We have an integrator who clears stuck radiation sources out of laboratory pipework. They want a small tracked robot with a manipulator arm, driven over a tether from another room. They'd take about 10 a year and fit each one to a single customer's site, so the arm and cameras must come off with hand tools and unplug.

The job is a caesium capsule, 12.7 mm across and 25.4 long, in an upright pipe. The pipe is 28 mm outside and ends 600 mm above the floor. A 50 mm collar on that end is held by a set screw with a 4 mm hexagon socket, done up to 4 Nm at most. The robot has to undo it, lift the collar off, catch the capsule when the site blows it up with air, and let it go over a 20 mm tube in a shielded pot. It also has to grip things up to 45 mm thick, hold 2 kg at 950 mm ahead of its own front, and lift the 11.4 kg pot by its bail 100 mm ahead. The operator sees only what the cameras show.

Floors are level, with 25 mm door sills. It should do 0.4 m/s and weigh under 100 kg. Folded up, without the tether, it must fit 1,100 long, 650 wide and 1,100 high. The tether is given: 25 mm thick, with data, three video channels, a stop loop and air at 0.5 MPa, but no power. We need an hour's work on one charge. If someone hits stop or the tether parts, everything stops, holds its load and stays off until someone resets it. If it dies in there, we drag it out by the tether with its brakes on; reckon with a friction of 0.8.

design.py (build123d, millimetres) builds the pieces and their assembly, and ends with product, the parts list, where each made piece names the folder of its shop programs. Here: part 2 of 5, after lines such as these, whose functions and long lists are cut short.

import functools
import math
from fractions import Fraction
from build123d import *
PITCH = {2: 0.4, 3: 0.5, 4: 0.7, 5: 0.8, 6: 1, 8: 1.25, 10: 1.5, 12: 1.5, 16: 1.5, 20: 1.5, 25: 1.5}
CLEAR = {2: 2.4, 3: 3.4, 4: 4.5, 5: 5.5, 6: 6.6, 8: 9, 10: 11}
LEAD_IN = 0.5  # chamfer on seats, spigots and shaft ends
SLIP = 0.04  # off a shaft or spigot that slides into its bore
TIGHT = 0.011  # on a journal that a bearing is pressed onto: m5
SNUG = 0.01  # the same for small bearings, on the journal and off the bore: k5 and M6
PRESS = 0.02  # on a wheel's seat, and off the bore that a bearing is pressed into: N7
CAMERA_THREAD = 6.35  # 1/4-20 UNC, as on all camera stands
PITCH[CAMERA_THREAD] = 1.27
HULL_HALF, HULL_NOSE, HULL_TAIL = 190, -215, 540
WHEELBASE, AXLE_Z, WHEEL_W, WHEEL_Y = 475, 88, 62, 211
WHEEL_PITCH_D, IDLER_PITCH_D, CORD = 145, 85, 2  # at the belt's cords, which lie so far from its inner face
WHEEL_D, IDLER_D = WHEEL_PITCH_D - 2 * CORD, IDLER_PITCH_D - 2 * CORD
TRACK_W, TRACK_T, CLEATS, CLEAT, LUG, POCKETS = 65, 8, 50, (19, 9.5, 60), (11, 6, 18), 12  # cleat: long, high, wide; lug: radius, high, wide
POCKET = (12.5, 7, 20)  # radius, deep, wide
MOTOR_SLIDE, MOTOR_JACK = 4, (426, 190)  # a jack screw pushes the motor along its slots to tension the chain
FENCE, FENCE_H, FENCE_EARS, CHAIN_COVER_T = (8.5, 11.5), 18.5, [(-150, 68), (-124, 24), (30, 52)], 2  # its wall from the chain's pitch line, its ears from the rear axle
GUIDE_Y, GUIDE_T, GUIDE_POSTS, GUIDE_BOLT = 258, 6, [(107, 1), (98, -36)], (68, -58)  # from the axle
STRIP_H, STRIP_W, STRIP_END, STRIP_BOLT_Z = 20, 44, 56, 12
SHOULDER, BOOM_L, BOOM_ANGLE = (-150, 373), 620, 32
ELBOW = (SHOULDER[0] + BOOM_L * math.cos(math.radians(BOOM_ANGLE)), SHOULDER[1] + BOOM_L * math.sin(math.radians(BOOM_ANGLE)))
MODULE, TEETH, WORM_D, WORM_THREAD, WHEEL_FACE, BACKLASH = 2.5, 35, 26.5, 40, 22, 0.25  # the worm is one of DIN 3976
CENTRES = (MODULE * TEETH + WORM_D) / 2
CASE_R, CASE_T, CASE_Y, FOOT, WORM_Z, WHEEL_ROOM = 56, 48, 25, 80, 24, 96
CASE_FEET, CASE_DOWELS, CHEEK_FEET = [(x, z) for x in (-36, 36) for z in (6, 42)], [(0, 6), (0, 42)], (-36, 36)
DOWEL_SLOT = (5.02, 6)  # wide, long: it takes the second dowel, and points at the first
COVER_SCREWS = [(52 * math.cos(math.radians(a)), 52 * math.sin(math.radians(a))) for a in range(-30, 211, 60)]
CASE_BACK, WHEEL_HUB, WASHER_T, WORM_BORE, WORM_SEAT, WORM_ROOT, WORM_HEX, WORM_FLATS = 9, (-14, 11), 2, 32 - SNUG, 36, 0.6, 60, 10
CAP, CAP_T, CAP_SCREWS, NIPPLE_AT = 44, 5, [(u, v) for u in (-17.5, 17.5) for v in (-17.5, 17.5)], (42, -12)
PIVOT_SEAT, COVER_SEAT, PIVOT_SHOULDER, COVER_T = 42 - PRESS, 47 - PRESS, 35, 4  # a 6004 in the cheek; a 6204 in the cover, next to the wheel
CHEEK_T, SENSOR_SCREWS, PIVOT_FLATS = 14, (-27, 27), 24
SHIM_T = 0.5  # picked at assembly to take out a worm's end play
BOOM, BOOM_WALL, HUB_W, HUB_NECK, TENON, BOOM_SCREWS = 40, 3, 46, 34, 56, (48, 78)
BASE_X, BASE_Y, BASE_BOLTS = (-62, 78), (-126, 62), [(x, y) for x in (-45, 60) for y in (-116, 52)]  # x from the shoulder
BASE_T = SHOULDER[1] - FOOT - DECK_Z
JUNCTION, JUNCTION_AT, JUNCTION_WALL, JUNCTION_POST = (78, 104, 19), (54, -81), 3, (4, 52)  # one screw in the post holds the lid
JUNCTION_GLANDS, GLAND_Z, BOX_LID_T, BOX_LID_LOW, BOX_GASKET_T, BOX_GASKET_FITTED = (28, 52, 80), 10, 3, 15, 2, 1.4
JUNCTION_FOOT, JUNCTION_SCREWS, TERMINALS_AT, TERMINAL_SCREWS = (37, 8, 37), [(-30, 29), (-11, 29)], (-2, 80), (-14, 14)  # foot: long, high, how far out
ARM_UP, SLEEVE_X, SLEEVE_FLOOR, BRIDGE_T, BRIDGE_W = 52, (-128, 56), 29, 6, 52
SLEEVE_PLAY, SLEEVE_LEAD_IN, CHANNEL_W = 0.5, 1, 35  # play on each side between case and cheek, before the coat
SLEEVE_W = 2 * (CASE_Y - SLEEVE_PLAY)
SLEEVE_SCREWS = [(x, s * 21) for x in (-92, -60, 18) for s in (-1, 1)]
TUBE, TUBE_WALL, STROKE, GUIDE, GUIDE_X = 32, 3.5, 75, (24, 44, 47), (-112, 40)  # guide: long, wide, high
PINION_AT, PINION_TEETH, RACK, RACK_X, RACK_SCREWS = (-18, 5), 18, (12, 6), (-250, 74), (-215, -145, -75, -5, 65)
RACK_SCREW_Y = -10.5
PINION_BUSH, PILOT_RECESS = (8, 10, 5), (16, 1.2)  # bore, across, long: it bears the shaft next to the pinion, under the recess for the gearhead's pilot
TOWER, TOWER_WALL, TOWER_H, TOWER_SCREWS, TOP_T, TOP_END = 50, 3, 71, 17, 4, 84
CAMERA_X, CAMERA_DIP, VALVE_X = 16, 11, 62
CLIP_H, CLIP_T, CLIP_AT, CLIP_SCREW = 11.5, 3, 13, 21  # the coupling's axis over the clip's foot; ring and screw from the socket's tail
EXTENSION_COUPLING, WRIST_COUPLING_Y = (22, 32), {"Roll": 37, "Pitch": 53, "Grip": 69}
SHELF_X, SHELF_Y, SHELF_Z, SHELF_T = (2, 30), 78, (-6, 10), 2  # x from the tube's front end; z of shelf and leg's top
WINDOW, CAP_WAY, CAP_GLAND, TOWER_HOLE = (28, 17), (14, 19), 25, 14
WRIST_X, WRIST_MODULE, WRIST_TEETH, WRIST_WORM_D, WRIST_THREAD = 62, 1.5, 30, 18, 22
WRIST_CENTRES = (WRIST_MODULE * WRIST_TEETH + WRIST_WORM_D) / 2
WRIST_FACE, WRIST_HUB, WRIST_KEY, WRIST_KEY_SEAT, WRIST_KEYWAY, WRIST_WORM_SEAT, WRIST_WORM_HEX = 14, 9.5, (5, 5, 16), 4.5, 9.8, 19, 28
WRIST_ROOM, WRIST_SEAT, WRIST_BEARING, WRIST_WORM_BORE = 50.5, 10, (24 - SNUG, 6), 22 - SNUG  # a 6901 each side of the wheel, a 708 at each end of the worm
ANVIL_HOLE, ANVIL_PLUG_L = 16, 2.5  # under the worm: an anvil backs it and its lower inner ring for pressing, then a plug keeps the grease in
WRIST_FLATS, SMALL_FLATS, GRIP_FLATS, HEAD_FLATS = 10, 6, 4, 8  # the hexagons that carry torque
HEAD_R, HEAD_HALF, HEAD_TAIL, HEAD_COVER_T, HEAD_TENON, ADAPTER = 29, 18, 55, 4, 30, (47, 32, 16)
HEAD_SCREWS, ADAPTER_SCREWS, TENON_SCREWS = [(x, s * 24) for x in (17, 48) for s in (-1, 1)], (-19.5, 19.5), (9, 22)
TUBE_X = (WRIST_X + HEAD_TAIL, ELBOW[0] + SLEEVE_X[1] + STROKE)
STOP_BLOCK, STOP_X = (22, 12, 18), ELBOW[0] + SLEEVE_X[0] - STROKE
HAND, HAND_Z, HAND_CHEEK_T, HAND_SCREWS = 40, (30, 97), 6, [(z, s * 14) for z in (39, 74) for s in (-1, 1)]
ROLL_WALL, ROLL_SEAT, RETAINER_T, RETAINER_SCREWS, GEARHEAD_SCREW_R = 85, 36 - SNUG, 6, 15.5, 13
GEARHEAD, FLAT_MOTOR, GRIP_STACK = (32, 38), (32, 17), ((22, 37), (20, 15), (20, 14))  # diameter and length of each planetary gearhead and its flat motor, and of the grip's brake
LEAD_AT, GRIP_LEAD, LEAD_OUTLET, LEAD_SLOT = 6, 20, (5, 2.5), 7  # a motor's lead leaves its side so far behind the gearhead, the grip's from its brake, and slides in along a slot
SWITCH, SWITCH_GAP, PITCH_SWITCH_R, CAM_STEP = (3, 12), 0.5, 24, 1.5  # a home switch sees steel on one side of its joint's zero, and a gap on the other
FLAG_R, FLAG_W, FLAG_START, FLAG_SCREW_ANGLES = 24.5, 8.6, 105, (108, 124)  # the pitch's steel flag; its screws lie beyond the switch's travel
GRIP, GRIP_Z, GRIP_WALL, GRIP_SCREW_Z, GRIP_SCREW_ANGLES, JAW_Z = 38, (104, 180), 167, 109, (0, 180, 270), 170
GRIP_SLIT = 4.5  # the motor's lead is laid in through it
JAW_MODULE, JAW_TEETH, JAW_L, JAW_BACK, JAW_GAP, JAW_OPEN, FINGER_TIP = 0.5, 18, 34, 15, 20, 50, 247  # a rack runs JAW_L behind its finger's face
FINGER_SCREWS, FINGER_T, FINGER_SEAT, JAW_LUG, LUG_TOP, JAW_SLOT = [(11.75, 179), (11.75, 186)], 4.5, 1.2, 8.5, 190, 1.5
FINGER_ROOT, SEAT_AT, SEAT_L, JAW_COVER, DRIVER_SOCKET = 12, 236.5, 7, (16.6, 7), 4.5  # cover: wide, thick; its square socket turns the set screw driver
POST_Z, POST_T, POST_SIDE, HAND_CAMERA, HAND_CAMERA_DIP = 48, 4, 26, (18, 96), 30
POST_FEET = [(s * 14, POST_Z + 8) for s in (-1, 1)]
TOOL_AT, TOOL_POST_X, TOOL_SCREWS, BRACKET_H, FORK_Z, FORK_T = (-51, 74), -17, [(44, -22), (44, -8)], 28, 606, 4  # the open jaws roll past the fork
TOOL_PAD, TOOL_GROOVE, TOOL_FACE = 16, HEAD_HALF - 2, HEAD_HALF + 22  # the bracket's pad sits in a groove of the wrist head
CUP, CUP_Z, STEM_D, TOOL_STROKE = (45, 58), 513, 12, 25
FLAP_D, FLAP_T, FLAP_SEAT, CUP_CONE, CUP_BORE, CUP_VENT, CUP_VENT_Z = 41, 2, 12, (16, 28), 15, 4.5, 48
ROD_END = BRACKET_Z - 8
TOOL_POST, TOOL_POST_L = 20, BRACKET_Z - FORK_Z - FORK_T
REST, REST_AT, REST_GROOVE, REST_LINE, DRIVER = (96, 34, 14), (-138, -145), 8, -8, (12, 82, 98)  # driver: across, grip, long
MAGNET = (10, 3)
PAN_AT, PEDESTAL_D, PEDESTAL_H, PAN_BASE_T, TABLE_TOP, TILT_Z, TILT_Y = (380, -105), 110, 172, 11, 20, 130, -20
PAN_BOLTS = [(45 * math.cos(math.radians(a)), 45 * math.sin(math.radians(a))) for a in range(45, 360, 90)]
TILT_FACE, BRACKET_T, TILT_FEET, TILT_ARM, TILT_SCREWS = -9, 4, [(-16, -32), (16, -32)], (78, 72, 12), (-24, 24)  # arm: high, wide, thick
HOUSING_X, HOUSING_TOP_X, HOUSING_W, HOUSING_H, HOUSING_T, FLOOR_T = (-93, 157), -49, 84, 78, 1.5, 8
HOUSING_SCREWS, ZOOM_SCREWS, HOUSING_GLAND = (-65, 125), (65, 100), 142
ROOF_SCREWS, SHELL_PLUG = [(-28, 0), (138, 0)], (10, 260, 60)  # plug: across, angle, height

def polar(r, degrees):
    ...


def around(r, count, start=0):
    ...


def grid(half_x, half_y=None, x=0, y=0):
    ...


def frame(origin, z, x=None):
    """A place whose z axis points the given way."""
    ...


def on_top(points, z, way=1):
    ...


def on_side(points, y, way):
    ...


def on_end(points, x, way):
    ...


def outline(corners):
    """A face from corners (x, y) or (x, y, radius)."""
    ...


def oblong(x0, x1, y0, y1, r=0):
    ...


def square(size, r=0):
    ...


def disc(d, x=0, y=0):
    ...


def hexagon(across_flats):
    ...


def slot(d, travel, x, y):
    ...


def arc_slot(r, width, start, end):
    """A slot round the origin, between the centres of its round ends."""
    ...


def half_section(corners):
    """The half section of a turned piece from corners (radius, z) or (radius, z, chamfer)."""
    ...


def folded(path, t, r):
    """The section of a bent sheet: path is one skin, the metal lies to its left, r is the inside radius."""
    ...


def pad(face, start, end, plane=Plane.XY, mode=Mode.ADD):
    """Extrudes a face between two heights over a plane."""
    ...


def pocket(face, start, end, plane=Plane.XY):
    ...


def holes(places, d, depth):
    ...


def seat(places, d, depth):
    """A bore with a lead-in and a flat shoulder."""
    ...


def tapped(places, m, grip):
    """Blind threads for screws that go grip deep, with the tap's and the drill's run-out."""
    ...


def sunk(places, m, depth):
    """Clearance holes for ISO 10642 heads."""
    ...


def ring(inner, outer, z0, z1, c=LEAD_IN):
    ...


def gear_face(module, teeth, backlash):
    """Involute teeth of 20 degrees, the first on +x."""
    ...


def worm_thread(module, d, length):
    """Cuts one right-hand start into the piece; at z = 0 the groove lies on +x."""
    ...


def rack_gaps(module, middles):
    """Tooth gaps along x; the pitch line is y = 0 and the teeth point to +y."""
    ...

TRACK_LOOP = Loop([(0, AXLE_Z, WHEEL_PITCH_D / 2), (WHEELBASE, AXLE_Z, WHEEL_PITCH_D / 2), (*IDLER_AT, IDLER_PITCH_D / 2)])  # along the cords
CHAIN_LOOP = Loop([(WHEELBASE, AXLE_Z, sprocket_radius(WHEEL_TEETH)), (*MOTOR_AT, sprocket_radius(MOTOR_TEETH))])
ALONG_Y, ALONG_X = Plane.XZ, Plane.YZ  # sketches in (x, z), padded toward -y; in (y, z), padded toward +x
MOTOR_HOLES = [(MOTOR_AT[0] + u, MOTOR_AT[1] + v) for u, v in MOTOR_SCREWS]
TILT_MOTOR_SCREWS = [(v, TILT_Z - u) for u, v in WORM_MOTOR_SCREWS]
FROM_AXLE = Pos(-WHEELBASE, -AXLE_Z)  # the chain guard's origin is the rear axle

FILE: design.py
def guard_outline(ears):
    with BuildSketch() as s:
        add(FROM_AXLE * CHAIN_LOOP.face(FENCE[1]))
        with Locations(ears):
            Circle(6)
        fillet([v for v in s.vertices() if any(math.dist(at, (v.X, v.Y)) < 6.01 and abs(v.Y - at[1]) > 0.01 for at in ears)], 6.5)
    return s.face()


def make_chain_fence():
    """The wheel's rim passes over the last ear, whose screw lies flush; it is countersunk on both faces, to serve either side."""
    with BuildPart() as p:
        pad(guard_outline(FENCE_EARS), 0, FENCE_H)
        pocket(FROM_AXLE * CHAIN_LOOP.face(FENCE[0]), 0, FENCE_H)
        holes(on_top(FENCE_EARS[:2], FENCE_H), CLEAR[4], FENCE_H)
        sunk(on_top(FENCE_EARS[2:], FENCE_H) + on_top(FENCE_EARS[2:], 0, -1), 4, FENCE_H / 2)
    return p.part


def make_chain_cover():
    """Closes the fence where the wheel doesn't, and keeps clear of the belt; a key reaches the motor's fourth screw through its slot."""
    with BuildPart() as p:
        pad(guard_outline(FENCE_EARS[:2]), 0, CHAIN_COVER_T)
        pocket(FROM_AXLE * TRACK_LOOP.band(-CORD - 7, TRACK_T - CORD), 0, CHAIN_COVER_T)
        pocket(FROM_AXLE * slot(7, MOTOR_SLIDE, *MOTOR_HOLES[-1]), 0, CHAIN_COVER_T)
        holes(on_top([(0, 0)], CHAIN_COVER_T), WHEEL_D + 5, CHAIN_COVER_T)
        holes(on_top(FENCE_EARS[:2], CHAIN_COVER_T), CLEAR[4], CHAIN_COVER_T)
    return p.part


def make_guide_plate():
    """A crescent beside each ground wheel; the axle is the origin."""
    low = TRACK_T + CLEAT[1] + 0.5 - AXLE_Z
    with BuildPart() as p:
        pad(outline([(42, low), (84, low, 10), (119, -34, 25), (119, 38, 5), (42, 38)]), 0, GUIDE_T)
        holes(on_top([(0, 0)], GUIDE_T), WHEEL_D + 8, GUIDE_T)
        pocket(oblong(30, 52, low, low + 30), 0, GUIDE_T)
        holes(on_top([*GUIDE_POSTS, GUIDE_BOLT], GUIDE_T), CLEAR[6], GUIDE_T)
    return p.part


def make_guide_post():
    with BuildPart() as p:
        revolve(ring(CLEAR[6], 15, 0, GUIDE_Y - HULL_HALF), Axis.Z)
    return p.part


def make_slide_strip():
    """Backs the ground run; the lugs pass in its groove. y runs inward from the guide plates."""
    half, groove = WHEELBASE / 2 - STRIP_END, GUIDE_Y - WHEEL_Y - WHEEL_W / 2
    with BuildPart() as p:
        pad(outline([(-half, 0, 5), (half, 0, 5), (half, STRIP_H, 2), (-half, STRIP_H, 2)]), -STRIP_W, 0, ALONG_Y)
        pocket(oblong(-half, half, groove - POCKET[2] / 2 - 1, groove + POCKET[2] / 2 + 1), 0, LUG[1])
        holes(on_side([(s * (WHEELBASE / 2 - GUIDE_BOLT[0]), STRIP_BOLT_Z) for s in (-1, 1)], 0, -1), CLEAR[6], STRIP_W)
    return p.part


# ---------------------------------------------------------------- shoulder and elbow
def make_gear_case():
    with BuildPart() as p:
        pad(outline([(CASE_R, -FOOT, 2), (CASE_R, CASE_R, CASE_R), (-CASE_R, CASE_R, CASE_R), (-CASE_R, -FOOT, 2)]), 0, CASE_T)
        seat(on_top([(0, 0)], CASE_T), WHEEL_ROOM, CASE_T - CASE_BACK)
        holes(on_top([(0, 0)], CASE_BACK), 34, CASE_BACK)
        seat(on_top([(0, 0)], 0, -1), 40, 7)
        holes(on_top([NIPPLE_AT], 0, -1), 6, CASE_BACK)
        for s in (-1, 1):
            seat(on_end([(-CENTRES, WORM_Z)], s * CASE_R, s), WORM_BORE, CASE_R + 1)
            tapped(on_end([(u - CENTRES, v + WORM_Z) for u, v in CAP_SCREWS], s * CASE_R, s), 4, 7)
        tapped(on_top(COVER_SCREWS, CASE_T), 4, 6)
        tapped(on_side(CASE_FEET, -FOOT, -1), 6, 10)
        holes(on_side(CASE_DOWELS, -FOOT, -1), 5, 7)
    return p.part


def make_gear_cover():
    spigot, r, t = WHEEL_ROOM / 2 - SLIP, COVER_SEAT / 2, COVER_T
    with BuildPart() as p:
        revolve(half_section([(8, t + 2, LEAD_IN), (8, t), (18, t), (18, 3), (r, 3), (r, -11, LEAD_IN), (29.5, -11, LEAD_IN), (29.5, -3), (spigot, -3, LEAD_IN), (spigot, 0), (CASE_R, 0), (CASE_R, t, 1), (28, t), (28, t + 2, 1)]), Axis.Z)
        holes(on_top(COVER_SCREWS, t), CLEAR[4], t)
    return p.part


def make_pivot_cheek():
    with BuildPart() as p:
        pad(outline([(48, -FOOT, 2), (48, -FOOT + 18, 10), (35, -30, 20), (35, 35, 35), (-35, 35, 35), (-35, -30, 20), (-48, -FOOT + 18, 10), (-48, -FOOT, 2)]), 0, CHEEK_T)
        seat(on_top([(0, 0)], 0, -1), PIVOT_SEAT, 12)
        holes(on_top([(0, 0)], CHEEK_T), 32, CHEEK_T)
        tapped(on_side([(x, CHEEK_T / 2) for x in CHEEK_FEET], -FOOT, -1), 6, 10)
        tapped(on_top([(x, 0) for x in SENSOR_SCREWS], CHEEK_T), 3, 5)
    return p.part


def worm_blank():
    r, half, journal = WORM_D / 2 + MODULE, WORM_THREAD / 2, (12 + SNUG) / 2
    return half_section([(0, -WORM_SEAT - 10), (journal, -WORM_SEAT - 10, LEAD_IN), (journal, -WORM_SEAT, WORM_ROOT), (9, -WORM_SEAT, LEAD_IN), (9, -half, 1), (r, -half, 2), (r, half, 2), (9, half, 1),
                         (9, WORM_SEAT, LEAD_IN), (journal, WORM_SEAT, WORM_ROOT), (journal, WORM_SEAT + 12), (5.8, WORM_SEAT + 12.5), (5.8, WORM_HEX + 14), (0, WORM_HEX + 14)])


@functools.cache
def make_worm():
    with BuildPart() as p:
        revolve(worm_blank(), Axis.Z)
        worm_thread(MODULE, WORM_D, WORM_THREAD)
        pocket(Face(disc(14).outer_wire(), [hexagon(WORM_FLATS - 0.1).outer_wire()]), WORM_HEX, WORM_HEX + 14)
    return p.part


PIVOT_COLLAR = (-2, WORM_Z + WHEEL_HUB[0])


def make_pivot_shaft():
    """A hexagon for the boom and one for the wheel; the seal runs on the collar between them."""
    r, journal, (back, front), end = 13.75, (20 + TIGHT) / 2, PIVOT_COLLAR, PIVOT_SHOULDER + WASHER_T + 14
    with BuildPart() as p:
        revolve(half_section([(0, -62), (journal, -62, LEAD_IN), (journal, -48), (r, -48, LEAD_IN), (r, back), (15, back, LEAD_IN), (15, front, LEAD_IN), (r, front), (r, PIVOT_SHOULDER, LEAD_IN),
                              (journal, PIVOT_SHOULDER), (journal, end, LEAD_IN), (0, end)]), Axis.Z)
        for ends in ((-48, back), (front, PIVOT_SHOULDER)):
            pocket(Face(disc(32).outer_wire(), [hexagon(PIVOT_FLATS - SLIP).outer_wire()]), *ends)
        holes(on_top([(0, 0)], -62, -1), 6, 11)
    return p.part


def make_thrust_washer():
    with BuildPart() as p:
        with BuildSketch():
            Circle(13.5)
            Circle(10.1, mode=Mode.SUBTRACT)
        extrude(amount=WASHER_T)
    return p.part


def make_worm_cap():
    with BuildPart() as p:
        pad(square(CAP, 4), 0, CAP_T)
        revolve(half_section([(12.5, 0), (12.5, SHIM_T - 10), (16 - SLIP, SHIM_T - 10, LEAD_IN), (16 - SLIP, 0)]), Axis.Z)
        holes(on_top([(0, 0)], CAP_T), 13, CAP_T)
        holes(on_top(CAP_SCREWS, CAP_T), CLEAR[4], CAP_T)
    return p.part


def gearbox_feet(way):
    """Where the feet of case and cheek meet their plate, from the pivot; way is -1 upside down."""
    return [(way * x, -CASE_Y - z) for x, z in CASE_FEET] + [(way * x, CASE_Y + CHEEK_T / 2) for x in CHEEK_FEET]


GEARBOX_DOWELS = [(x, -CASE_Y - z) for x, z in CASE_DOWELS]
JUNCTION_FEET = [(JUNCTION_AT[0] + x, JUNCTION_AT[1] - out) for x, out in JUNCTION_SCREWS]


def dowel_seats(t):
    """Through a gearbox's plate: a reamed hole locates the case, and a slot keeps it from turning."""
    (hole, (x, y)), (width, length) = GEARBOX_DOWELS, DOWEL_SLOT
    holes(on_top([hole], t), 5, t)
    pocket(oblong(x - width / 2, x + width / 2, y - length / 2, y + length / 2, width / 2), 0, t)


def make_shoulder_base():
    with BuildPart() as p:
        pad(oblong(*BASE_X, *BASE_Y, 6), 0, BASE_T)
        holes(on_top(BASE_BOLTS, BASE_T), CLEAR[8], BASE_T)
        dowel_seats(BASE_T)
        holes(on_top(gearbox_feet(1), BASE_T), CLEAR[6], BASE_T)
        holes(on_top(gearbox_feet(1), 0, -1), 11, 6)
        holes(on_top(JUNCTION_FEET, BASE_T), 6, BASE_T)
    return p.part


def junction_outline(low):
    w, h, _ = JUNCTION
    return outline([(-w / 2, low, 2), (w / 2, low, 2), (w / 2, h, 5), (-w / 2, h, 12)])


def junction_room():
    w, h, _ = JUNCTION
    return outline([(4 - w / 2, BOX_LID_LOW + 4, 7), (w / 2 - 6, BOX_LID_LOW + 4, 7), (w / 2 - 6, h - 4, 7), (4 - w / 2, h - 4, 8)])


def make_junction_box():
    """It opens outward, along z, and is screwed down from above by its foot. The post sets the squeeze of the gasket."""
    (w, h, t), (foot_l, foot_h, foot_out) = JUNCTION, JUNCTION_FOOT
    with BuildPart() as p:
        pad(junction_outline(0), 0, t)
        pad(oblong(-w / 2, foot_l - w / 2, 0, foot_h, 2), t, foot_out)
        pocket(junction_room(), JUNCTION_WALL, t)
        pad(disc(12, *JUNCTION_POST), JUNCTION_WALL, t + BOX_GASKET_FITTED)
        tapped(on_top([JUNCTION_POST], t + BOX_GASKET_FITTED), 5, 7)
        holes(on_side(JUNCTION_SCREWS, 0, -1), CLEAR[6], foot_h)
        sunk(on_top([(TERMINALS_AT[0] + x, TERMINALS_AT[1]) for x in TERMINAL_SCREWS], 0, -1), 4, JUNCTION_WALL)
        holes(on_end([(y, GLAND_Z) for y in JUNCTION_GLANDS], w / 2, 1), 12, 8)
    return p.part


def make_box_gasket():
    with BuildPart() as p:
        pad(junction_outline(BOX_LID_LOW), 0, BOX_GASKET_T)
        pocket(junction_room(), 0, BOX_GASKET_T)
    return p.part


def make_box_lid():
    with BuildPart() as p:
        pad(junction_outline(BOX_LID_LOW), 0, BOX_LID_T)
        holes(on_top([JUNCTION_POST], BOX_LID_T), CLEAR[5], BOX_LID_T)
    return p.part


def make_boom_tube():
    end = BOOM_L - HUB_NECK
    with BuildPart() as p:
        pad(square(BOOM, 2), HUB_NECK, end, ALONG_X)
        pocket(square(BOOM - 2 * BOOM_WALL), HUB_NECK, end, ALONG_X)
        holes(on_side([(x, 0) for u in BOOM_SCREWS for x in (u, BOOM_L - u)], BOOM / 2, 1), CLEAR[6], BOOM)
    return p.part


def make_boom_hub():
    r, tenon = 25, BOOM / 2 - BOOM_WALL - 0.1
    with BuildPart() as p:
        pad(outline([(-r, -r, r), (12, -r, 20), (HUB_NECK, -BOOM / 2), (HUB_NECK, BOOM / 2), (12, r, 20), (-r, r, r)]), -HUB_W / 2, HUB_W / 2)
        pad(oblong(HUB_NECK, HUB_NECK + TENON, -tenon, tenon, 2), -tenon, tenon)
        pad(oblong(HUB_NECK, HUB_NECK + 5, -tenon, tenon), -tenon, tenon)
        for s in (-1, 1):
            seat(on_top([(0, 0)], s * HUB_W / 2, s), PIVOT_FLATS, HUB_W)
        pocket(hexagon(PIVOT_FLATS), -HUB_W / 2, HUB_W / 2)
        holes(on_side([(x, 0) for x in BOOM_SCREWS], tenon, 1), 6, 2 * tenon)
    return p.part


# ---------------------------------------------------------------- forearm
CHANNEL_FLOOR = FOOT - GUIDE[2]
RACK_Z, RACK_LINE = ARM_UP + TUBE / 2, PINION_AT[1] - PINION_TEETH / 2
TOWER_TOP = FOOT + BRIDGE_T + TOWER_H
TOWER_TIES = grid(TOWER_SCREWS, None, PINION_AT[0], 0)
TOWER_GROMMET = (PINION_AT[1], GEARHEAD[1] + LEAD_AT)
GEARHEAD_SCREWS = around(GEARHEAD_SCREW_R, 4, 45)
EXTENSION_SCREWS = [(PINION_AT[0] + u, PINION_AT[1] + v) for u, v in GEARHEAD_SCREWS]
VALVE_SCREWS = [(VALVE_X, s * 9) for s in (-1, 1)]


def make_sleeve():
    with BuildPart() as p:
        pad(oblong(*SLEEVE_X, -SLEEVE_W / 2, SLEEVE_W / 2, 2), SLEEVE_FLOOR, FOOT)
        chamfer(p.edges().group_by(Axis.Z)[0], SLEEVE_LEAD_IN)
        pocket(oblong(*SLEEVE_X, -CHANNEL_W / 2, CHANNEL_W / 2), CHANNEL_FLOOR, FOOT)
        for x in GUIDE_X:
            pocket(oblong(x - GUIDE[0] / 2 - 0.1, x + GUIDE[0] / 2 + 0.1, -GUIDE[1] / 2 - 0.1, GUIDE[1] / 2 + 0.1, 7), CHANNEL_FLOOR, FOOT)
        tapped(on_top(SLEEVE_SCREWS, FOOT), 4, 8)
    return p.part


def make_tube_guide():
    """The window's corners are relieved for the tube's edges, and one is opened for the rack."""
    half, top = TUBE / 2 + 0.1, RACK_Z + RACK[1] + 1
    with BuildPart() as p:
        pad(oblong(-GUIDE[0] / 2, GUIDE[0] / 2, -GUIDE[1] / 2, GUIDE[1] / 2, 7), CHANNEL_FLOOR, FOOT)
        pocket(outline([(-half, ARM_UP - half), (half, ARM_UP - half), (half, ARM_UP + half), (0, ARM_UP + half), (0, top, 3), (-half - 1.5, top, 3), (-half - 1.5, ARM_UP + half - 4, 3), (-half, ARM_UP + half - 8)]), -GUIDE[0], GUIDE[0], ALONG_X)
        for u, v in ((-1, -1), (1, -1), (1, 1)):
            pocket(disc(6, u * (TUBE / 2 - 1.5), ARM_UP + v * (TUBE / 2 - 1.5)), -GUIDE[0], GUIDE[0], ALONG_X)
    return p.part


def make_bridge():
    (x0, x1), w = SLEEVE_X, BRIDGE_W / 2
    with BuildPart() as p:
        pad(outline([(x0, -w, 2), (-CASE_R, -w, 6), (-CASE_R, -CASE_Y - CASE_T, 4), (x1, -CASE_Y - CASE_T, 4), (x1, CASE_Y + CHEEK_T, 4), (-48, CASE_Y + CHEEK_T, 4), (-48, w, 6), (x0, w, 2)]), 0, BRIDGE_T)
        holes(on_top(gearbox_feet(-1), BRIDGE_T), CLEAR[6], BRIDGE_T)
        dowel_seats(BRIDGE_T)
        sunk(on_top(SLEEVE_SCREWS, BRIDGE_T), 4, BRIDGE_T)
        holes(on_top([PINION_AT], BRIDGE_T), *PILOT_RECESS)
        holes(on_top([PINION_AT], BRIDGE_T), PINION_BUSH[1], BRIDGE_T)
        sunk(on_top(EXTENSION_SCREWS, 0, -1), 3, BRIDGE_T)
        holes(on_top(TOWER_TIES, BRIDGE_T), 4, BRIDGE_T)
        holes(on_top([(EXTENSION_COUPLING[0], EXTENSION_COUPLING[1] - CLIP_SCREW)], BRIDGE_T), 3, BRIDGE_T)
    return p.part


def make_tower():
    with BuildPart() as p:
        pad(square(TOWER, 2), 0, TOWER_H)
        pocket(square(TOWER - 2 * TOWER_WALL), 0, TOWER_H)
        holes(on_end([TOWER_GROMMET], TOWER / 2, 1), TOWER_HOLE, TOWER_WALL)
    return p.part


def make_top_plate():
    with BuildPart() as p:
        pad(oblong(PINION_AT[0] - TOWER / 2, TOP_END, -TOWER / 2, TOWER / 2, 3), 0, TOP_T)
        holes(on_top(TOWER_TIES + VALVE_SCREWS, TOP_T), CLEAR[4], TOP_T)
        holes(on_top([(CAMERA_X, 0)], TOP_T), CLEAR[6], TOP_T)
    return p.part


def make_extension_pinion():
    with BuildPart() as p:
        pad(gear_face(1, PINION_TEETH, 0.1), 0, RACK[1])
        pad(disc(15), RACK[1], 11)
        pocket(hexagon(SMALL_FLATS), 0, 11)
        holes(on_side([(0, 8.5)], 7.5, 1), 3, 5)
    return p.part


RACK_GAPS = [PINION_AT[0] + k * math.pi for k in range(-72, 29)]


def make_rack():
    with BuildPart() as p:
        pad(oblong(*RACK_X, 1 - RACK[0], 1), 0, RACK[1])
        extrude(rack_gaps(1, RACK_GAPS), amount=RACK[1], dir=(0, 0, 1), mode=Mode.SUBTRACT)
        sunk(on_top([(x, RACK_SCREW_Y - RACK_LINE) for x in RACK_SCREWS], RACK[1]), 3, RACK[1])
    return p.part


STOP_SCREWS = [(STOP_X - STOP_BLOCK[0] / 2 + s * 6, 7) for s in (-1, 1)]
TUBE_WINDOW = TUBE_X[0] + HEAD_TENON + 2 + WINDOW[0] / 2

def make_forearm_tube():
    """x runs back from its front end."""
    start, length = TUBE_X[0], TUBE_X[1] - TUBE_X[0]
    with BuildPart() as p:
        pad(square(TUBE), 0, length, ALONG_X)
        pocket(square(TUBE - 2 * TUBE_WALL), 0, length, ALONG_X)
        holes(on_top([(ELBOW[0] + x - start, RACK_SCREW_Y) for x in RACK_SCREWS] + [(x - start, y) for x, y in STOP_SCREWS], TUBE / 2), 3, TUBE_WALL)
        holes(on_side([(x, 0) for x in TENON_SCREWS], TUBE / 2, 1), CLEAR[4], TUBE)
        for s in (-1, 1):
            sunk(on_side([(length - 8, 0)], s * TUBE / 2, s), 3, TUBE_WALL)
        pocket(slot(WINDOW[1], WINDOW[0] - WINDOW[1], TUBE_WINDOW - start, 0), -TUBE / 2, TUBE_WALL - TUBE / 2, ALONG_Y)
    return p.part


def make_coupling_shelf():
    """Under the far tenon screws; it carries the clips of the wrist's three couplings."""
    (level, top), t = SHELF_Z, SHELF_T
    with BuildPart() as p:
        pad(folded([(TUBE / 2, top), (TUBE / 2, level - t), (SHELF_Y, level - t)], t, t), *SHELF_X, ALONG_X)
        fillet(p.edges().filter_by(Axis.Z).group_by(Axis.Y)[-1] + p.edges().filter_by(Axis.Y).group_by(Axis.Z)[-1], 3)
        holes(on_side([(x, 0) for x in TENON_SCREWS], TUBE / 2 + t, 1), CLEAR[4], t)
        holes(on_top([(SHELF_X[1] - CLIP_SCREW, y) for y in WRIST_COUPLING_Y.values()], level), 3, t)
    return p.part


def make_stop_block():
    with BuildPart() as p:
        pad(oblong(-STOP_BLOCK[0] / 2, STOP_BLOCK[0] / 2, -STOP_BLOCK[1] / 2, STOP_BLOCK[1] / 2, 1), 0, STOP_BLOCK[2] - 1)
        holes(on_top([(-6, 0), (6, 0)], STOP_BLOCK[2] - 1), CLEAR[3], STOP_BLOCK[2])
    return p.part


def make_end_cap():
    tenon = TUBE - 2 * TUBE_WALL - 0.2
    with BuildPart() as p:
        pad(square(42, 6), 0, 20)
        pad(square(tenon, 2), -15, 0)
        pocket(oblong(-CAP_WAY[0] / 2, CAP_WAY[0] / 2, -CAP_WAY[1] / 2, CAP_WAY[1] / 2, CAP_WAY[0] / 2), -15, 20)
        tapped(on_top([(0, 0)], 20), CAP_GLAND, 8)
        for s in (-1, 1):
            holes(on_end([(0, -8)], s * tenon / 2, s), 3, tenon / 2)
    return p.part


# ---------------------------------------------------------------- wrist and hand
HEAD_FACE = HEAD_HALF - HEAD_COVER_T
ROLL_SWITCH_Z, GRIP_LEAD_Z = HAND_Z[1] + RETAINER_T / 2, GRIP_WALL - GRIP_STACK[0][1] - GRIP_LEAD
FLAG_SCREWS = [polar(FLAG_R, a) for a in FLAG_SCREW_ANGLES]


def head_outline():
    return outline([(HEAD_TAIL, -HEAD_R, 2), (HEAD_TAIL, HEAD_R, 2), (-HEAD_R, HEAD_R, HEAD_R), (-HEAD_R, -HEAD_R, HEAD_R)])


def make_wrist_head():
    tenon = TUBE / 2 - TUBE_WALL - 0.1
    with BuildPart() as p:
        pad(head_outline(), -HEAD_HALF, HEAD_FACE)
        pad(square(2 * tenon, 1), HEAD_TAIL, HEAD_TAIL + HEAD_TENON, ALONG_X)
        seat(on_top([(0, 0)], HEAD_FACE), WRIST_ROOM, HEAD_FACE + WRIST_SEAT)
        seat(on_top([(0, 0)], -WRIST_SEAT), *WRIST_BEARING)
        holes(on_top([(0, 0)], -HEAD_HALF, -1), 18, 2)
        seat(on_side([(WRIST_CENTRES, 0)], HEAD_R, 1), WRIST_WORM_BORE, HEAD_R + WRIST_WORM_SEAT + 7)
        holes(on_side([(WRIST_CENTRES, 0)], -HEAD_R, -1), ANVIL_HOLE, HEAD_R - WRIST_WORM_SEAT)
        pocket(arc_slot(PITCH_SWITCH_R + 1, 10, FLAG_START, 270), -HEAD_HALF, CAM_STEP - HEAD_HALF)
        tapped(on_top(FLAG_SCREWS, CAM_STEP - HEAD_HALF, -1), 2, 3.5)
        tapped(on_top(HEAD_SCREWS, HEAD_FACE), 3, 4)
        tapped(on_side([(WRIST_CENTRES + x, 0) for x in ADAPTER_SCREWS], HEAD_R, 1), 3, 4)
        pocket(oblong(TOOL_SCREWS[0][0] - TOOL_PAD / 2, TOOL_SCREWS[0][0] + TOOL_PAD / 2, -HEAD_R, HEAD_R), -HEAD_HALF, -TOOL_GROOVE)
        tapped(on_top(TOOL_SCREWS, -TOOL_GROOVE, -1), 4, 6)
        holes(on_top([(HEAD_TAIL + x, 0) for x in TENON_SCREWS], tenon), 4, 2 * tenon)
    return p.part


def make_home_flag():
    """Flush in the wrist head's recess: it faces the switch whenever the hand points upward, and ends at zero."""
    with BuildPart() as p:
        pad(arc_slot(FLAG_R, FLAG_W, FLAG_START, 190), 0, CAM_STEP)
        pocket(oblong(-HEAD_R, 0, -HEAD_R, 0), 0, CAM_STEP)
        sunk(on_top(FLAG_SCREWS, 0, -1), 2, CAM_STEP)
    return p.part


def make_wrist_cover():
    with BuildPart() as p:
        pad(head_outline(), 0, HEAD_COVER_T)
        pad(disc(WRIST_ROOM - 0.2), WRIST_SEAT - HEAD_FACE, 0)
        seat(on_top([(0, 0)], WRIST_SEAT - HEAD_FACE, -1), *WRIST_BEARING)
        holes(on_top([(0, 0)], HEAD_COVER_T), 18, HEAD_COVER_T)
        sunk(on_top(HEAD_SCREWS, HEAD_COVER_T), 3, HEAD_COVER_T)
    return p.part


def wrist_worm_blank():
    r, half, journal = WRIST_WORM_D / 2 + WRIST_MODULE, WRIST_THREAD / 2, (8 + SNUG) / 2
    collar, end = WRIST_WORM_SEAT, WRIST_WORM_HEX + 7
    return half_section([(0, -collar - 7), (journal, -collar - 7, LEAD_IN), (journal, -collar), (5.6, -collar, 0.3), (5.6, -half, 0.6), (r, -half, 2.9), (r, half, 2.9), (5.6, half, 0.6),
                         (5.6, collar, 0.3), (journal, collar), (journal, collar + 7.5), (3.75, collar + 8), (3.75, end), (0, end)])


def make_wrist_worm():
    with BuildPart() as p:
        revolve(wrist_worm_blank(), Axis.Z)
        worm_thread(WRIST_MODULE, WRIST_WORM_D, WRIST_THREAD)
        pocket(Face(disc(10).outer_wire(), [hexagon(SMALL_FLATS - 0.1).outer_wire()]), WRIST_WORM_HEX, WRIST_WORM_HEX + 7)
    return p.part


def make_wrist_shaft():
    end, journal, r = HAND / 2 + HAND_CHEEK_T, (12 + SNUG) / 2, (15 + PRESS) / 2
    with BuildPart() as p:
        revolve(half_section([(0, -end), (journal, -end, 0.3), (journal, -WRIST_SEAT), (r, -WRIST_SEAT, 0.3), (r, WRIST_SEAT, 0.3), (journal, WRIST_SEAT), (journal, end, 0.3), (0, end)]), Axis.Z)
        pocket(oblong(-WRIST_KEY[0] / 2, WRIST_KEY[0] / 2, -WRIST_KEY[2] / 2, WRIST_KEY[2] / 2, WRIST_KEY[0] / 2), WRIST_KEY_SEAT, 8, ALONG_X)
        for s in (-1, 1):
            pocket(Face(disc(14).outer_wire(), [hexagon(WRIST_FLATS - SLIP).outer_wire()]), s * HAND / 2, s * end)
    return p.part


def adapter_outline():
    return oblong(-ADAPTER[0] / 2, ADAPTER[0] / 2, -ADAPTER[1] / 2, ADAPTER[1] / 2, 8)


def make_wrist_adapter():
    h = ADAPTER[2]
    with BuildPart() as p:
        pad(adapter_outline(), 0, h)
        pad(disc(21.9), SHIM_T - 3, 0)
        holes(on_top([(0, 0)], h), 14, h + 4)
        holes(on_top([(x, 0) for x in ADAPTER_SCREWS], h), CLEAR[3], h)
    return p.part


def make_wrist_coupling():
    with BuildPart() as p:
        revolve(ring(SMALL_FLATS, 12, 0, 14), Axis.Z)
        pocket(hexagon(SMALL_FLATS), 0, 14)
    return p.part


def make_hand_cheek():
    """x runs forward from the pitch axis. The far one holds the home switch."""
    end = HAND_SCREWS[-1][0] + 7
    with BuildPart() as p:
        pad(outline([(-HAND / 2, -HAND / 2, HAND / 2), (end, -HAND / 2, 3), (end, HAND / 2, 3), (-HAND / 2, HAND / 2, HAND / 2)]), 0, HAND_CHEEK_T)
        pocket(hexagon(WRIST_FLATS), 0, HAND_CHEEK_T)
        sunk(on_top(HAND_SCREWS, HAND_CHEEK_T), 4, HAND_CHEEK_T)
        holes(on_top([(PITCH_SWITCH_R, 0)], HAND_CHEEK_T), SWITCH[0] + 0.1, HAND_CHEEK_T)
    return p.part


CHEEK_SCREWS = [(y, z) for z, y in HAND_SCREWS]


def make_roll_housing():
    rear, front = HAND_Z
    with BuildPart() as p:
        pad(square(HAND, 2), rear, front)
        seat(on_top([(0, 0)], rear, -1), 32.5, ROLL_WALL - rear)
        seat(on_top([(0, 0)], front), ROLL_SEAT, 8)
        holes(on_top([(0, 0)], front - 8), 34, 1)
        holes(on_top([(0, 0)], ROLL_WALL + 3), 16, 3)
        sunk(on_top(GEARHEAD_SCREWS, ROLL_WALL + 3), 3, 3)
        tapped(on_top(grid(RETAINER_SCREWS), front), 3, 6)
        for s in (-1, 1):
            tapped(on_end(CHEEK_SCREWS, s * HAND / 2, s), 4, 6)
        tapped(on_side(POST_FEET, HAND / 2, 1), 3, 6)
        pocket(oblong(-LEAD_SLOT / 2, LEAD_SLOT / 2, rear - LEAD_SLOT, POST_Z - 2, LEAD_SLOT / 2), -HAND / 2, -15, ALONG_Y)
    return p.part


def make_roll_retainer():
    with BuildPart() as p:
        pad(square(HAND, 2), 0, RETAINER_T)
        holes(on_top([(0, 0)], RETAINER_T), 32, RETAINER_T)
        sunk(on_top(grid(RETAINER_SCREWS), RETAINER_T), 3, RETAINER_T)
        holes(on_end([(0, RETAINER_T / 2)], -HAND / 2, -1), SWITCH[0] + 0.1, 5)
    return p.part


def gripper_screws(r):
    return [frame((*polar(r, a), GRIP_SCREW_Z), (*polar(1, a), 0), (0, 0, 1)) for a in GRIP_SCREW_ANGLES]


def make_roll_hub():
    """Its cup takes the grip motor's tail, with a slot for the lead; half of its rim is cut back for the home switch."""
    z, r, journal, end = HAND_Z[1], 15.5 - SLIP / 2, (20 - SLIP) / 2, GRIP_Z[0] + 10
    with BuildPart() as p:
        revolve(half_section([(3, z - 8), (journal, z - 8, LEAD_IN), (journal, z), (12, z), (12, z + 1), (r, z + 1, 0.3), (r, end, LEAD_IN), (11.5, end, LEAD_IN), (11.5, z + 3), (5, z + 3), (5, z), (3, z)]), Axis.Z)
        pocket(hexagon(SMALL_FLATS), z - 8, z)
        pocket(oblong(-LEAD_SLOT / 2, LEAD_SLOT / 2, 0, GRIP), GRIP_LEAD_Z - 4, end)
        pocket(arc_slot(18.5 - CAM_STEP, 6, 189, 351), z + 1, GRIP_Z[0] - 0.5)
        holes(gripper_screws(r), 3, 5)
    return p.part


JAW_LINE, PINION_ROOM = JAW_MODULE * JAW_TEETH / 2, JAW_MODULE * (JAW_TEETH + 4)
JAW_SCREWS, GRIP_MOTOR_SCREWS = [(0, s * 14) for s in (-1, 1)], [(s * 8.5, 0) for s in (-1, 1)]


def make_gripper_body():
    rear, front = GRIP_Z
    with BuildPart() as p:
        pad(square(GRIP, 2), rear, front)
        seat(on_top([(0, 0)], rear, -1), 31, 10)
        holes(on_top([(0, 0)], rear, -1), 22.5, GRIP_WALL - rear)
        for s in (-1, 1):
            pocket(oblong(s * (JAW_LINE - JAW_MODULE - 0.1), s * (JAW_BACK + 0.05), -GRIP, GRIP), JAW_Z, front)
            holes(on_end([(0, (JAW_Z + front) / 2)], s * GRIP / 2, s), 3, 5)
        holes(gripper_screws(GRIP / 2), CLEAR[3], 5)
        holes(on_top([(0, 0)], front), PINION_ROOM, front - JAW_Z)
        holes(on_top([(0, 0)], JAW_Z), 10, 3)
        sunk(on_top(GRIP_MOTOR_SCREWS, JAW_Z), 2, 3)
        tapped(on_top(JAW_SCREWS, front), 3, 5)
        holes(on_side([(0, GRIP_LEAD_Z)], GRIP / 2, 1), 6, 5)
        pocket(oblong(-GRIP_SLIT / 2, GRIP_SLIT / 2, rear, GRIP_LEAD_Z), -GRIP / 2, 5 - GRIP / 2, ALONG_Y)
    return p.part


def make_jaw_cover():
    """It holds both racks down by their solid backs."""
    (w, t), socket = JAW_COVER, DRIVER[0] + 0.2
    with BuildPart() as p:
        pad(oblong(-w / 2, w / 2, -GRIP / 2, GRIP / 2, 2), 0, t)
        pocket(square(socket), t - DRIVER_SOCKET, t)
        holes(on_top(grid(socket / 2 - 0.9), t), 3, DRIVER_SOCKET)
        sunk(on_top(JAW_SCREWS, t), 3, t)
    return p.part


def make_grip_pinion():
    with BuildPart() as p:
        pad(gear_face(JAW_MODULE, JAW_TEETH, 0.1), 0, 9.6)
        pocket(hexagon(GRIP_FLATS), 0, 9.6)
    return p.part


JAW_END = 4  # the lug ends so far beyond its finger's gripping face; the toothed nose runs on beside the finger's root
JAW_GAPS = [-JAW_GAP / 2 + k * math.pi * JAW_MODULE for k in range(-14, 14)]


def make_jaw_rack():
    """y = 0 is its finger's gripping face."""
    low, top, middle, tips = JAW_Z + 0.05, GRIP_Z[1] - 0.05, (JAW_Z + GRIP_Z[1]) / 2, JAW_LINE - JAW_MODULE
    with BuildPart() as p:
        pad(outline([(tips, low), (JAW_BACK, low), (JAW_BACK, LUG_TOP), (JAW_LUG, LUG_TOP), (JAW_LUG, top), (tips, top)]), -JAW_END, JAW_L, ALONG_Y)
        pad(oblong(tips, JAW_COVER[0] / 2, low, top), -FINGER_ROOT, -JAW_END, ALONG_Y)
        extrude([Pos(JAW_LINE, 0, JAW_Z) * Rot(0, 0, 90) * gap for gap in rack_gaps(JAW_MODULE, JAW_GAPS)], amount=10, dir=(0, 0, 1), mode=Mode.SUBTRACT)
        pocket(oblong(-JAW_OPEN / 2 - 1.5, 1.7, middle - 1.7, middle + 1.7, 1.7), JAW_BACK - JAW_SLOT, JAW_BACK, ALONG_X)
        tapped(on_side(FINGER_SCREWS, JAW_END, 1), 3, 4)
    return p.part


def make_finger():
    """x across the hand, y along it; z = 0 grips, with a seat near the tip for a 12.7 source or the payload's bail."""
    heel, back = JAW_Z + 1, 0.1 - JAW_BACK
    with BuildPart() as p:
        pad(outline([(-JAW_LUG, heel, 1), (back, heel, 1), (back, LUG_TOP + 11, 8), (-4, FINGER_TIP, 2), (4, FINGER_TIP, 2), (4, LUG_TOP + 15, 8), (-JAW_LUG, LUG_TOP + 1, 7)]), 0, FINGER_ROOT)
        pocket(oblong(-20, 0, JAW_Z, LUG_TOP + 0.2), 0, JAW_END)
        pocket(oblong(-20, 10, LUG_TOP + 13, FINGER_TIP), FINGER_T, FINGER_ROOT)
        pocket(oblong(-20, 10, SEAT_AT - SEAT_L / 2, SEAT_AT + SEAT_L / 2), 0, FINGER_SEAT)
        holes(on_top([(-x, y) for x, y in FINGER_SCREWS], FINGER_ROOT), CLEAR[3], FINGER_ROOT)
    return p.part


def make_camera_post():
    """Foot on the hand, upright on its left; x across, y along the hand, z up from the foot."""
    t, (along, up) = POST_T, HAND_CAMERA
    high = up - HAND / 2
    with BuildPart() as p:
        pad(folded([(-POST_SIDE, 14), (-POST_SIDE, 0), (19, 0)], t, t), -POST_Z - 16, -POST_Z, ALONG_Y)
        pad(outline([(POST_Z, 14), (POST_Z + 16, 14), (POST_Z + 16, 20, 10), (along + 9, high + 8, 9), (along - 12, high + 8, 6), (along - 12, high - 8, 6)]), -POST_SIDE, t - POST_SIDE, ALONG_X)
        holes(on_top(POST_FEET, t), CLEAR[3], t)
        holes(on_end([(along, high)], -POST_SIDE, -1), CLEAR[6], t)
    return p.part


# ---------------------------------------------------------------- air tool
POST_SCREWS = [(TOOL_POST_X, TOOL_AT[1] + s * 6) for s in (-1, 1)]


def make_tool_bracket():
    (x, y), clear = TOOL_AT, HEAD_HALF + 11
    front, rear = (TOOL_SCREWS[0][0] + s * (TOOL_PAD - SLIP) / 2 for s in (-1, 1))
    with BuildPart() as p:
        pad(outline([(front, TOOL_GROOVE, LEAD_IN), (rear, TOOL_GROOVE, LEAD_IN), (rear, TOOL_FACE, 3), (front, TOOL_FACE, 7), (TOOL_POST_X + 12, y + 14, 20), (x - 14, y + 14, 14), (x - 14, y - 14, 14), (TOOL_POST_X + 8, y - 14, 20), (front - 13, clear, 7), (front, clear, 7)]), 0, BRACKET_H)
        holes(on_top([TOOL_AT], BRACKET_H), 16, BRACKET_H)  # M16 x 1.5 for an ISO 6432 cylinder
        holes(on_top(POST_SCREWS, BRACKET_H), CLEAR[4], BRACKET_H)
        holes(on_side([(u, HEAD_R + v) for u, v in TOOL_SCREWS], TOOL_FACE, 1), CLEAR[4], TOOL_FACE - TOOL_GROOVE)
    return p.part


def make_tool_post():
    with BuildPart() as p:
        Box(TOOL_POST, TOOL_POST, TOOL_POST_L, align=(Align.CENTER, Align.CENTER, Align.MIN))
        tapped(on_top([(0, -6), (0, 6)], TOOL_POST_L) + on_top([(0, -6), (0, 6)], 0, -1), 4, 7)
    return p.part


def make_tool_fork():
    """It guides the stem; its tines lift the stop off the pipe."""
    with BuildPart() as p:
        pad(outline([(52, -28, 5), (52, 28, 5), (-58, 28, 3), (-58, 18, 3), (-14, 16, 15.9), (-14, -16, 15.9), (-58, -18, 3), (-58, -28, 3)]), 0, FORK_T)
        holes(on_top([(0, 0)], FORK_T), STEM_D + 0.5, FORK_T)
        holes(on_top([(x - TOOL_AT[0], y - TOOL_AT[1]) for x, y in POST_SCREWS], FORK_T), CLEAR[4], FORK_T)
    return p.part


def make_tool_stem():
    length = ROD_END - CUP_Z - CUP[1]
    with BuildPart() as p:
        revolve(half_section([(0, 0), (STEM_D / 2, 0, LEAD_IN), (STEM_D / 2, length, LEAD_IN), (0, length)]), Axis.Z)
        tapped(on_top([(0, 0)], length) + on_top([(0, 0)], 0, -1), 6, 12)
    return p.part


def make_catching_cup():
    """It is lowered over the pipe's end. A cone leads the source into a bore that keeps it upright over the flap; the air leaves by three vents."""
    r, h, seat_r, bore_r = CUP[0] / 2, CUP[1], FLAP_D / 2, CUP_BORE / 2
    with BuildPart() as p:
        revolve(half_section([(r - 1, 0), (r, 0, 0.3), (r, h, 2), (CLEAR[6] / 2, h), (CLEAR[6] / 2, h - 6), (bore_r, h - 6), (bore_r, CUP_CONE[1]), (seat_r - 3, CUP_CONE[0]), (seat_r - 3, FLAP_SEAT),
                              (seat_r, FLAP_SEAT), (seat_r, 5)]), Axis.Z)
        holes([frame((*polar(r, a), CUP_VENT_Z), (*polar(1, a), 0), (0, 0, 1)) for a in (0, 90, 180)], CUP_VENT, r - bore_r + 1)
    return p.part


def make_cup_flap():
    """Four leaves let the source in and then carry it; a tube in the shielded container pushes them open again."""
    with BuildPart() as p:
        pad(disc(FLAP_D - 0.4), 0, FLAP_T)
        for angle in (0, 90):
            pocket(slot(3, 30, 0, 0).rotate(Axis.Z, angle), 0, FLAP_T)
    return p.part


# ---------------------------------------------------------------- camera head
TABLE_R, TABLE_SEAT = PEDESTAL_D / 2 - 3.3, 14


def make_pan_base():
    r = (36 - PRESS) / 2
    with BuildPart() as p:
        revolve(half_section([(15, 0, LEAD_IN), (PEDESTAL_D / 2, 0, LEAD_IN), (PEDESTAL_D / 2, PAN_BASE_T, 1), (r, PAN_BASE_T, LEAD_IN), (r, PAN_BASE_T - 8), (15, PAN_BASE_T - 8)]), Axis.Z)
        holes(on_top(PAN_BOLTS, PAN_BASE_T), 6, PAN_BASE_T)
    return p.part


SHELL_SCREWS = [frame((*polar(TABLE_R, a), TABLE_TOP - 3.5), (*polar(1, a), 0), (0, 0, 1)) for a in (0, 90, 180)]
SHELL_PLUG_PLACE = frame((*polar(PEDESTAL_D / 2, SHELL_PLUG[1]), SHELL_PLUG[2]), (*polar(1, SHELL_PLUG[1]), 0), (0, 0, 1))


def make_turntable():
    t, journal = PAN_BASE_T, (20 - SLIP) / 2
    with BuildPart() as p:
        revolve(half_section([(4, t - 9), (journal, t - 9, LEAD_IN), (journal, t), (12, t), (12, t + 2), (TABLE_R, t + 2, 0.3), (TABLE_R, TABLE_TOP, LEAD_IN), (7, TABLE_TOP), (7, TABLE_SEAT), (4, TABLE_SEAT)]), Axis.Z)
        pocket(hexagon(HEAD_FLATS), t - 9, TABLE_SEAT)
        holes(on_top(TILT_FEET, TABLE_TOP), 4, 7)
        tapped(SHELL_SCREWS, 3, 5)
    return p.part


def make_pedestal_shell():
    r, low, crown = PEDESTAL_D / 2, PAN_BASE_T + 2, 38
    with BuildPart() as p:
        with BuildSketch(Plane.XZ):
            add(outline([(0, low), (r, low), (r, PEDESTAL_H, crown), (0, PEDESTAL_H)]))
            add(outline([(0, low), (r - 3, low), (r - 3, PEDESTAL_H - 3, crown - 3), (0, PEDESTAL_H - 3)]), mode=Mode.SUBTRACT)
        revolve(axis=Axis.Z)
        pocket(oblong(-r, r, TILT_Y - TILT_ARM[2] / 2 - 1, TILT_Y + TILT_ARM[2] / 2 + 1), TILT_Z + 2, PEDESTAL_H)
        holes([place * Pos(0, 0, 4) for place in SHELL_SCREWS], CLEAR[3], 5)
        holes(on_end([(18, 112)], -r, -1), 10, 12)
        holes([SHELL_PLUG_PLACE], SHELL_PLUG[0], 5)
    return p.part


def make_tilt_bracket():
    with BuildPart() as p:
        pad(folded([(-41, TABLE_TOP), (TILT_FACE, TABLE_TOP), (TILT_FACE, TILT_Z + 17)], BRACKET_T, BRACKET_T), -28, 28, ALONG_X)
        holes(on_top(TILT_FEET, TABLE_TOP + BRACKET_T), CLEAR[4], BRACKET_T)
        holes(on_side([(0, TILT_Z)], TILT_FACE, 1), 14, BRACKET_T)
        sunk(on_side(TILT_MOTOR_SCREWS, TILT_FACE - BRACKET_T, -1), 3, BRACKET_T)
    return p.part


def make_tilt_arm():
    h, w, t = TILT_ARM
    with BuildPart() as p:
        pad(outline([(14, -14, 12), (14, 10, 10), (w / 2, 44, 20), (w / 2, h, 1), (-w / 2, h, 1), (-w / 2, 44, 20), (-14, 10, 10), (-14, -14, 12)]), 0, t)
        pocket(hexagon(HEAD_FLATS), 0, t)
        tapped(on_side([(x, t / 2) for x in TILT_SCREWS], h, 1), 5, 8)
    return p.part


def make_housing_floor():
    half = HOUSING_W / 2 - HOUSING_T
    with BuildPart() as p:
        pad(oblong(HOUSING_X[0], HOUSING_X[1] - HOUSING_T - 0.3, -half, half, 2), 0, FLOOR_T)
        pocket(oblong(HOUSING_X[0] + 8, -42, 12 - half, half - 12, 9), 0, FLOOR_T)
        sunk(on_top([(x, 0) for x in TILT_SCREWS], FLOOR_T), 5, FLOOR_T)
        holes(on_top([(x, 0) for x in ZOOM_SCREWS], FLOOR_T), CLEAR[6], FLOOR_T)
        holes(on_top([(HOUSING_GLAND, 0)], FLOOR_T), 12, FLOOR_T)
        for s in (-1, 1):
            tapped(on_side([(x, FLOOR_T / 2) for x in HOUSING_SCREWS], s * half, s), 3, 6)
    return p.part


LENS_Z = FLOOR_T + 29


def make_camera_housing():
    """The sides run on past the window as a shade."""
    (x0, x1), y, h, t = HOUSING_X, HOUSING_W / 2, HOUSING_H, HOUSING_T
    with BuildPart() as p:
        pad(folded([(y, 0), (y, h), (-y, h), (-y, 0)], t, t), HOUSING_TOP_X + 2 * t, x1 - 2 * t, ALONG_X)
        pad(folded([(x1, 0), (x1, h), (HOUSING_TOP_X, h), (HOUSING_TOP_X, FLOOR_T + 0.5)], t, t), 2 * t - y, y - 2 * t, ALONG_Y)
        for s in (-1, 1):
            pad(outline([(x0, 0, 2), (x1 - 0.5, 0), (x1 - 0.5, h - 2 * t - 1), (x0, h - 2 * t - 1, 2)]), s * y, s * (y - t), ALONG_Y)
        holes(on_side([(x, FLOOR_T / 2) for x in HOUSING_SCREWS], y, 1), CLEAR[3], 2 * y)
        holes(on_end([(0, LENS_Z)], HOUSING_TOP_X, -1), 44, t)
        holes(on_top(ROOF_SCREWS, h), CLEAR[4], t)
    return p.part


# ---------------------------------------------------------------- standard parts
CAP_HEAD, BUTTON_HEAD = {2: 3.8, 3: 5.5, 4: 7, 5: 8.5, 6: 10, 8: 13}, {3: 5.7, 4: 7.6, 5: 9.5, 6: 10.5}
HEX_HEAD = {6: (10, 4), 8: (13, 5.3), 10: (16, 6.4)}
NUTS = {"ISO10511 M4": (4, 7, 3.2, 5), "ISO7040 M6": (6, 10, 5.2, 7), "ISO4035 M8": (8, 13, 4, 4)}
WASHERS = {"ISO7089 M8": (8.4, 16, 1.6), "ISO7089 M6": (6.4, 12, 1.6), "washer DIN 9021 M6": (6.4, 18, 1.6), "washer DIN 9021 M4": (4.3, 12, 1), "washer DIN 9021 M3": (3.2, 9, 0.8)}
# All deep-groove bearings are sealed on both sides, though their names don't say so
BEARINGS = {"BEARING 6204": (20, 47, 14), "BEARING 6004": (20, 42, 12), "BEARING 6901": (12, 24, 6),
            "angular contact ball bearing 7201-2RS": (12, 32, 10), "angular contact ball bearing 708 A": (8, 22, 7), "crossed roller bearing RB 2008": (20, 36, 8)}


def sold(part, name, **data):
    """Notes on a bought part what it is ordered as."""
    part.order_as = {"bought": name, **data}
    return part


def thread(m, start, way, length, male=False, pitch=None):
    return {"male": male, "d": m, "pitch": pitch or PITCH[m], "from": list(start), "to": [s + w * length for s, w in zip(start, way)]}


def tap_unit(places, m, depth):
    """Tapped holes in a bought unit."""
    holes(places, m, depth)
    return [thread(m, tuple(place.position), tuple(-Plane(place).z_dir), depth) for place in places]


@functools.cache
def screw(name):
    kind, size = name.split(" M")
    d, length = (float(v) for v in size.split("x"))
    tip, key = min(0.12 * d, 0.6), {2: 1.3, 3: 2, 4: 2.5, 5: 3, 6: 4, 8: 5}.get(d, 0)
    shank = [(0, -length), (d / 2, -length, tip)]
    with BuildPart() as p:
        if kind == "ISO4762":
            revolve(half_section([*shank, (d / 2, 0), (CAP_HEAD[d] / 2, 0), (CAP_HEAD[d] / 2, d, d / 10), (0, d)]), Axis.Z)
            pocket(hexagon(round(key * 2.5) / 2), 0.45 * d, d)
        elif kind == "ISO7380":
            r = BUTTON_HEAD[d] / 2
            revolve(half_section([*shank, (d / 2, 0), (r, 0), (r, 0.08 * d), (0.8 * r, 0.32 * d), (0.45 * r, 0.55 * d), (0, 0.55 * d)]), Axis.Z)
            pocket(hexagon(key), 0.2 * d, d)
        elif kind == "ISO10642":
            revolve(half_section([*shank, (d / 2, -0.62 * d), (1.12 * d, 0), (0, 0)]), Axis.Z)
            pocket(hexagon(key), -0.44 * d, 0)
        elif kind == "ISO4026":
            revolve(half_section([*shank, (d / 2, 0), (0, 0)]), Axis.Z)
            pocket(hexagon(d / 2), -d / 2, 0)
        else:
            revolve(half_section([*shank, (d / 2, 0), (0, 0)]), Axis.Z)
            pad(hexagon(HEX_HEAD[d][0]), 0, HEX_HEAD[d][1])
    return sold(p.part, name)


def camera_screw(sixteenths):
    r, length = CAMERA_THREAD / 2, 25.4 * sixteenths / 16
    with BuildPart() as p:
        revolve(half_section([(0, -length), (r, -length, 0.6), (r, 0), (5.5, 0), (5.5, 0.5), (4.4, 2), (2.6, 3.3), (0, 3.3)]), Axis.Z)
        pocket(hexagon(4), 1.2, 3.3)
    name = f"button head screw 1/4-20 UNC x {Fraction(sixteenths, 16)}"
    return sold(p.part, name, material="steel", finish="blackened steel", threads=[thread(CAMERA_THREAD, (0, 0, 0), (0, 0, -1), round(length, 2), True)])


@functools.cache
def nut(name):
    d, flats, h, top = NUTS[name]
    with BuildPart() as p:
        pad(hexagon(flats), 0, h)
        pad(disc(0.94 * flats), 0, top)
        pocket(disc(d), 0, top)
    return sold(p.part, name)


def plain_ring(inner, outer, z0, z1):
    with BuildPart() as p:
        pad(disc(outer), z0, z1)
        pocket(disc(inner), z0, z1)
    return p.part


def washer(name):
    return sold(plain_ring(*WASHERS[name][:2], 0, WASHERS[name][2]), name, **({} if name.startswith("ISO") else {"material": "steel", "finish": "zinc steel"}))


def shim(inner, outer):
    return sold(plain_ring(inner, outer - 0.1, 0, SHIM_T), f"shim ring DIN 988 {inner} x {outer} x {SHIM_T}", material="steel", finish="steel")


def magnet():
    with BuildPart() as p:
        pad(disc(MAGNET[0]), 0, MAGNET[1])
    return sold(p.part, "MAGNET {}x{}".format(*MAGNET))


def bearing(name, outer):
    d, big, width = BEARINGS[name]
    race = d + 0.32 * (big - d)
    part = plain_ring(race + 0.1, big, 0, width) if outer else plain_ring(d, race, 0, width)
    if "7201" in name and not outer:
        part = chamfer(part.edges().filter_by(GeomType.CIRCLE).group_by(SortBy.RADIUS)[0], WORM_ROOT + 0.2)
    return sold(part, name, **({} if name.startswith("BEARING") else {"material": "steel", "finish": "steel"}))


def pinion_bush():
    """A wrapped bush with the diameters of ISO 3547, for a reamed seat."""
    d, big, length = PINION_BUSH
    with BuildPart() as p:
        revolve(ring(d + SLIP, big + PRESS, 0, length, 0.3), Axis.Z)
    return sold(p.part, f"wrapped plain bush {d} x {big} x {length}, bronze with PTFE lining", material="bronze", finish="bronze")


def rivet(grip):
    with BuildPart() as p:
        revolve(half_section([(0, 1.8), (1.8, 1.2), (2.6, 0), (1.5, 0), (1.5, -grip), (2.6, -grip), (1.8, -grip - 1.2), (0, -grip - 1.8)]), Axis.Z)
    return sold(p.part, f"RIVET 3x{grip}")


def dowel():
    with BuildPart() as p:
        revolve(half_section([(0, 0), (2.5, 0, 0.5), (2.5, 12, 0.5), (0, 12)]), Axis.Z)
    return sold(p.part, "ISO2338 5x12")


def stud():
    with BuildPart() as p:
        revolve(half_section([(0, 0), (2, 0), (2, 12, 0.45), (0, 12)]), Axis.Z)
    return sold(p.part, "STUD M4x12")
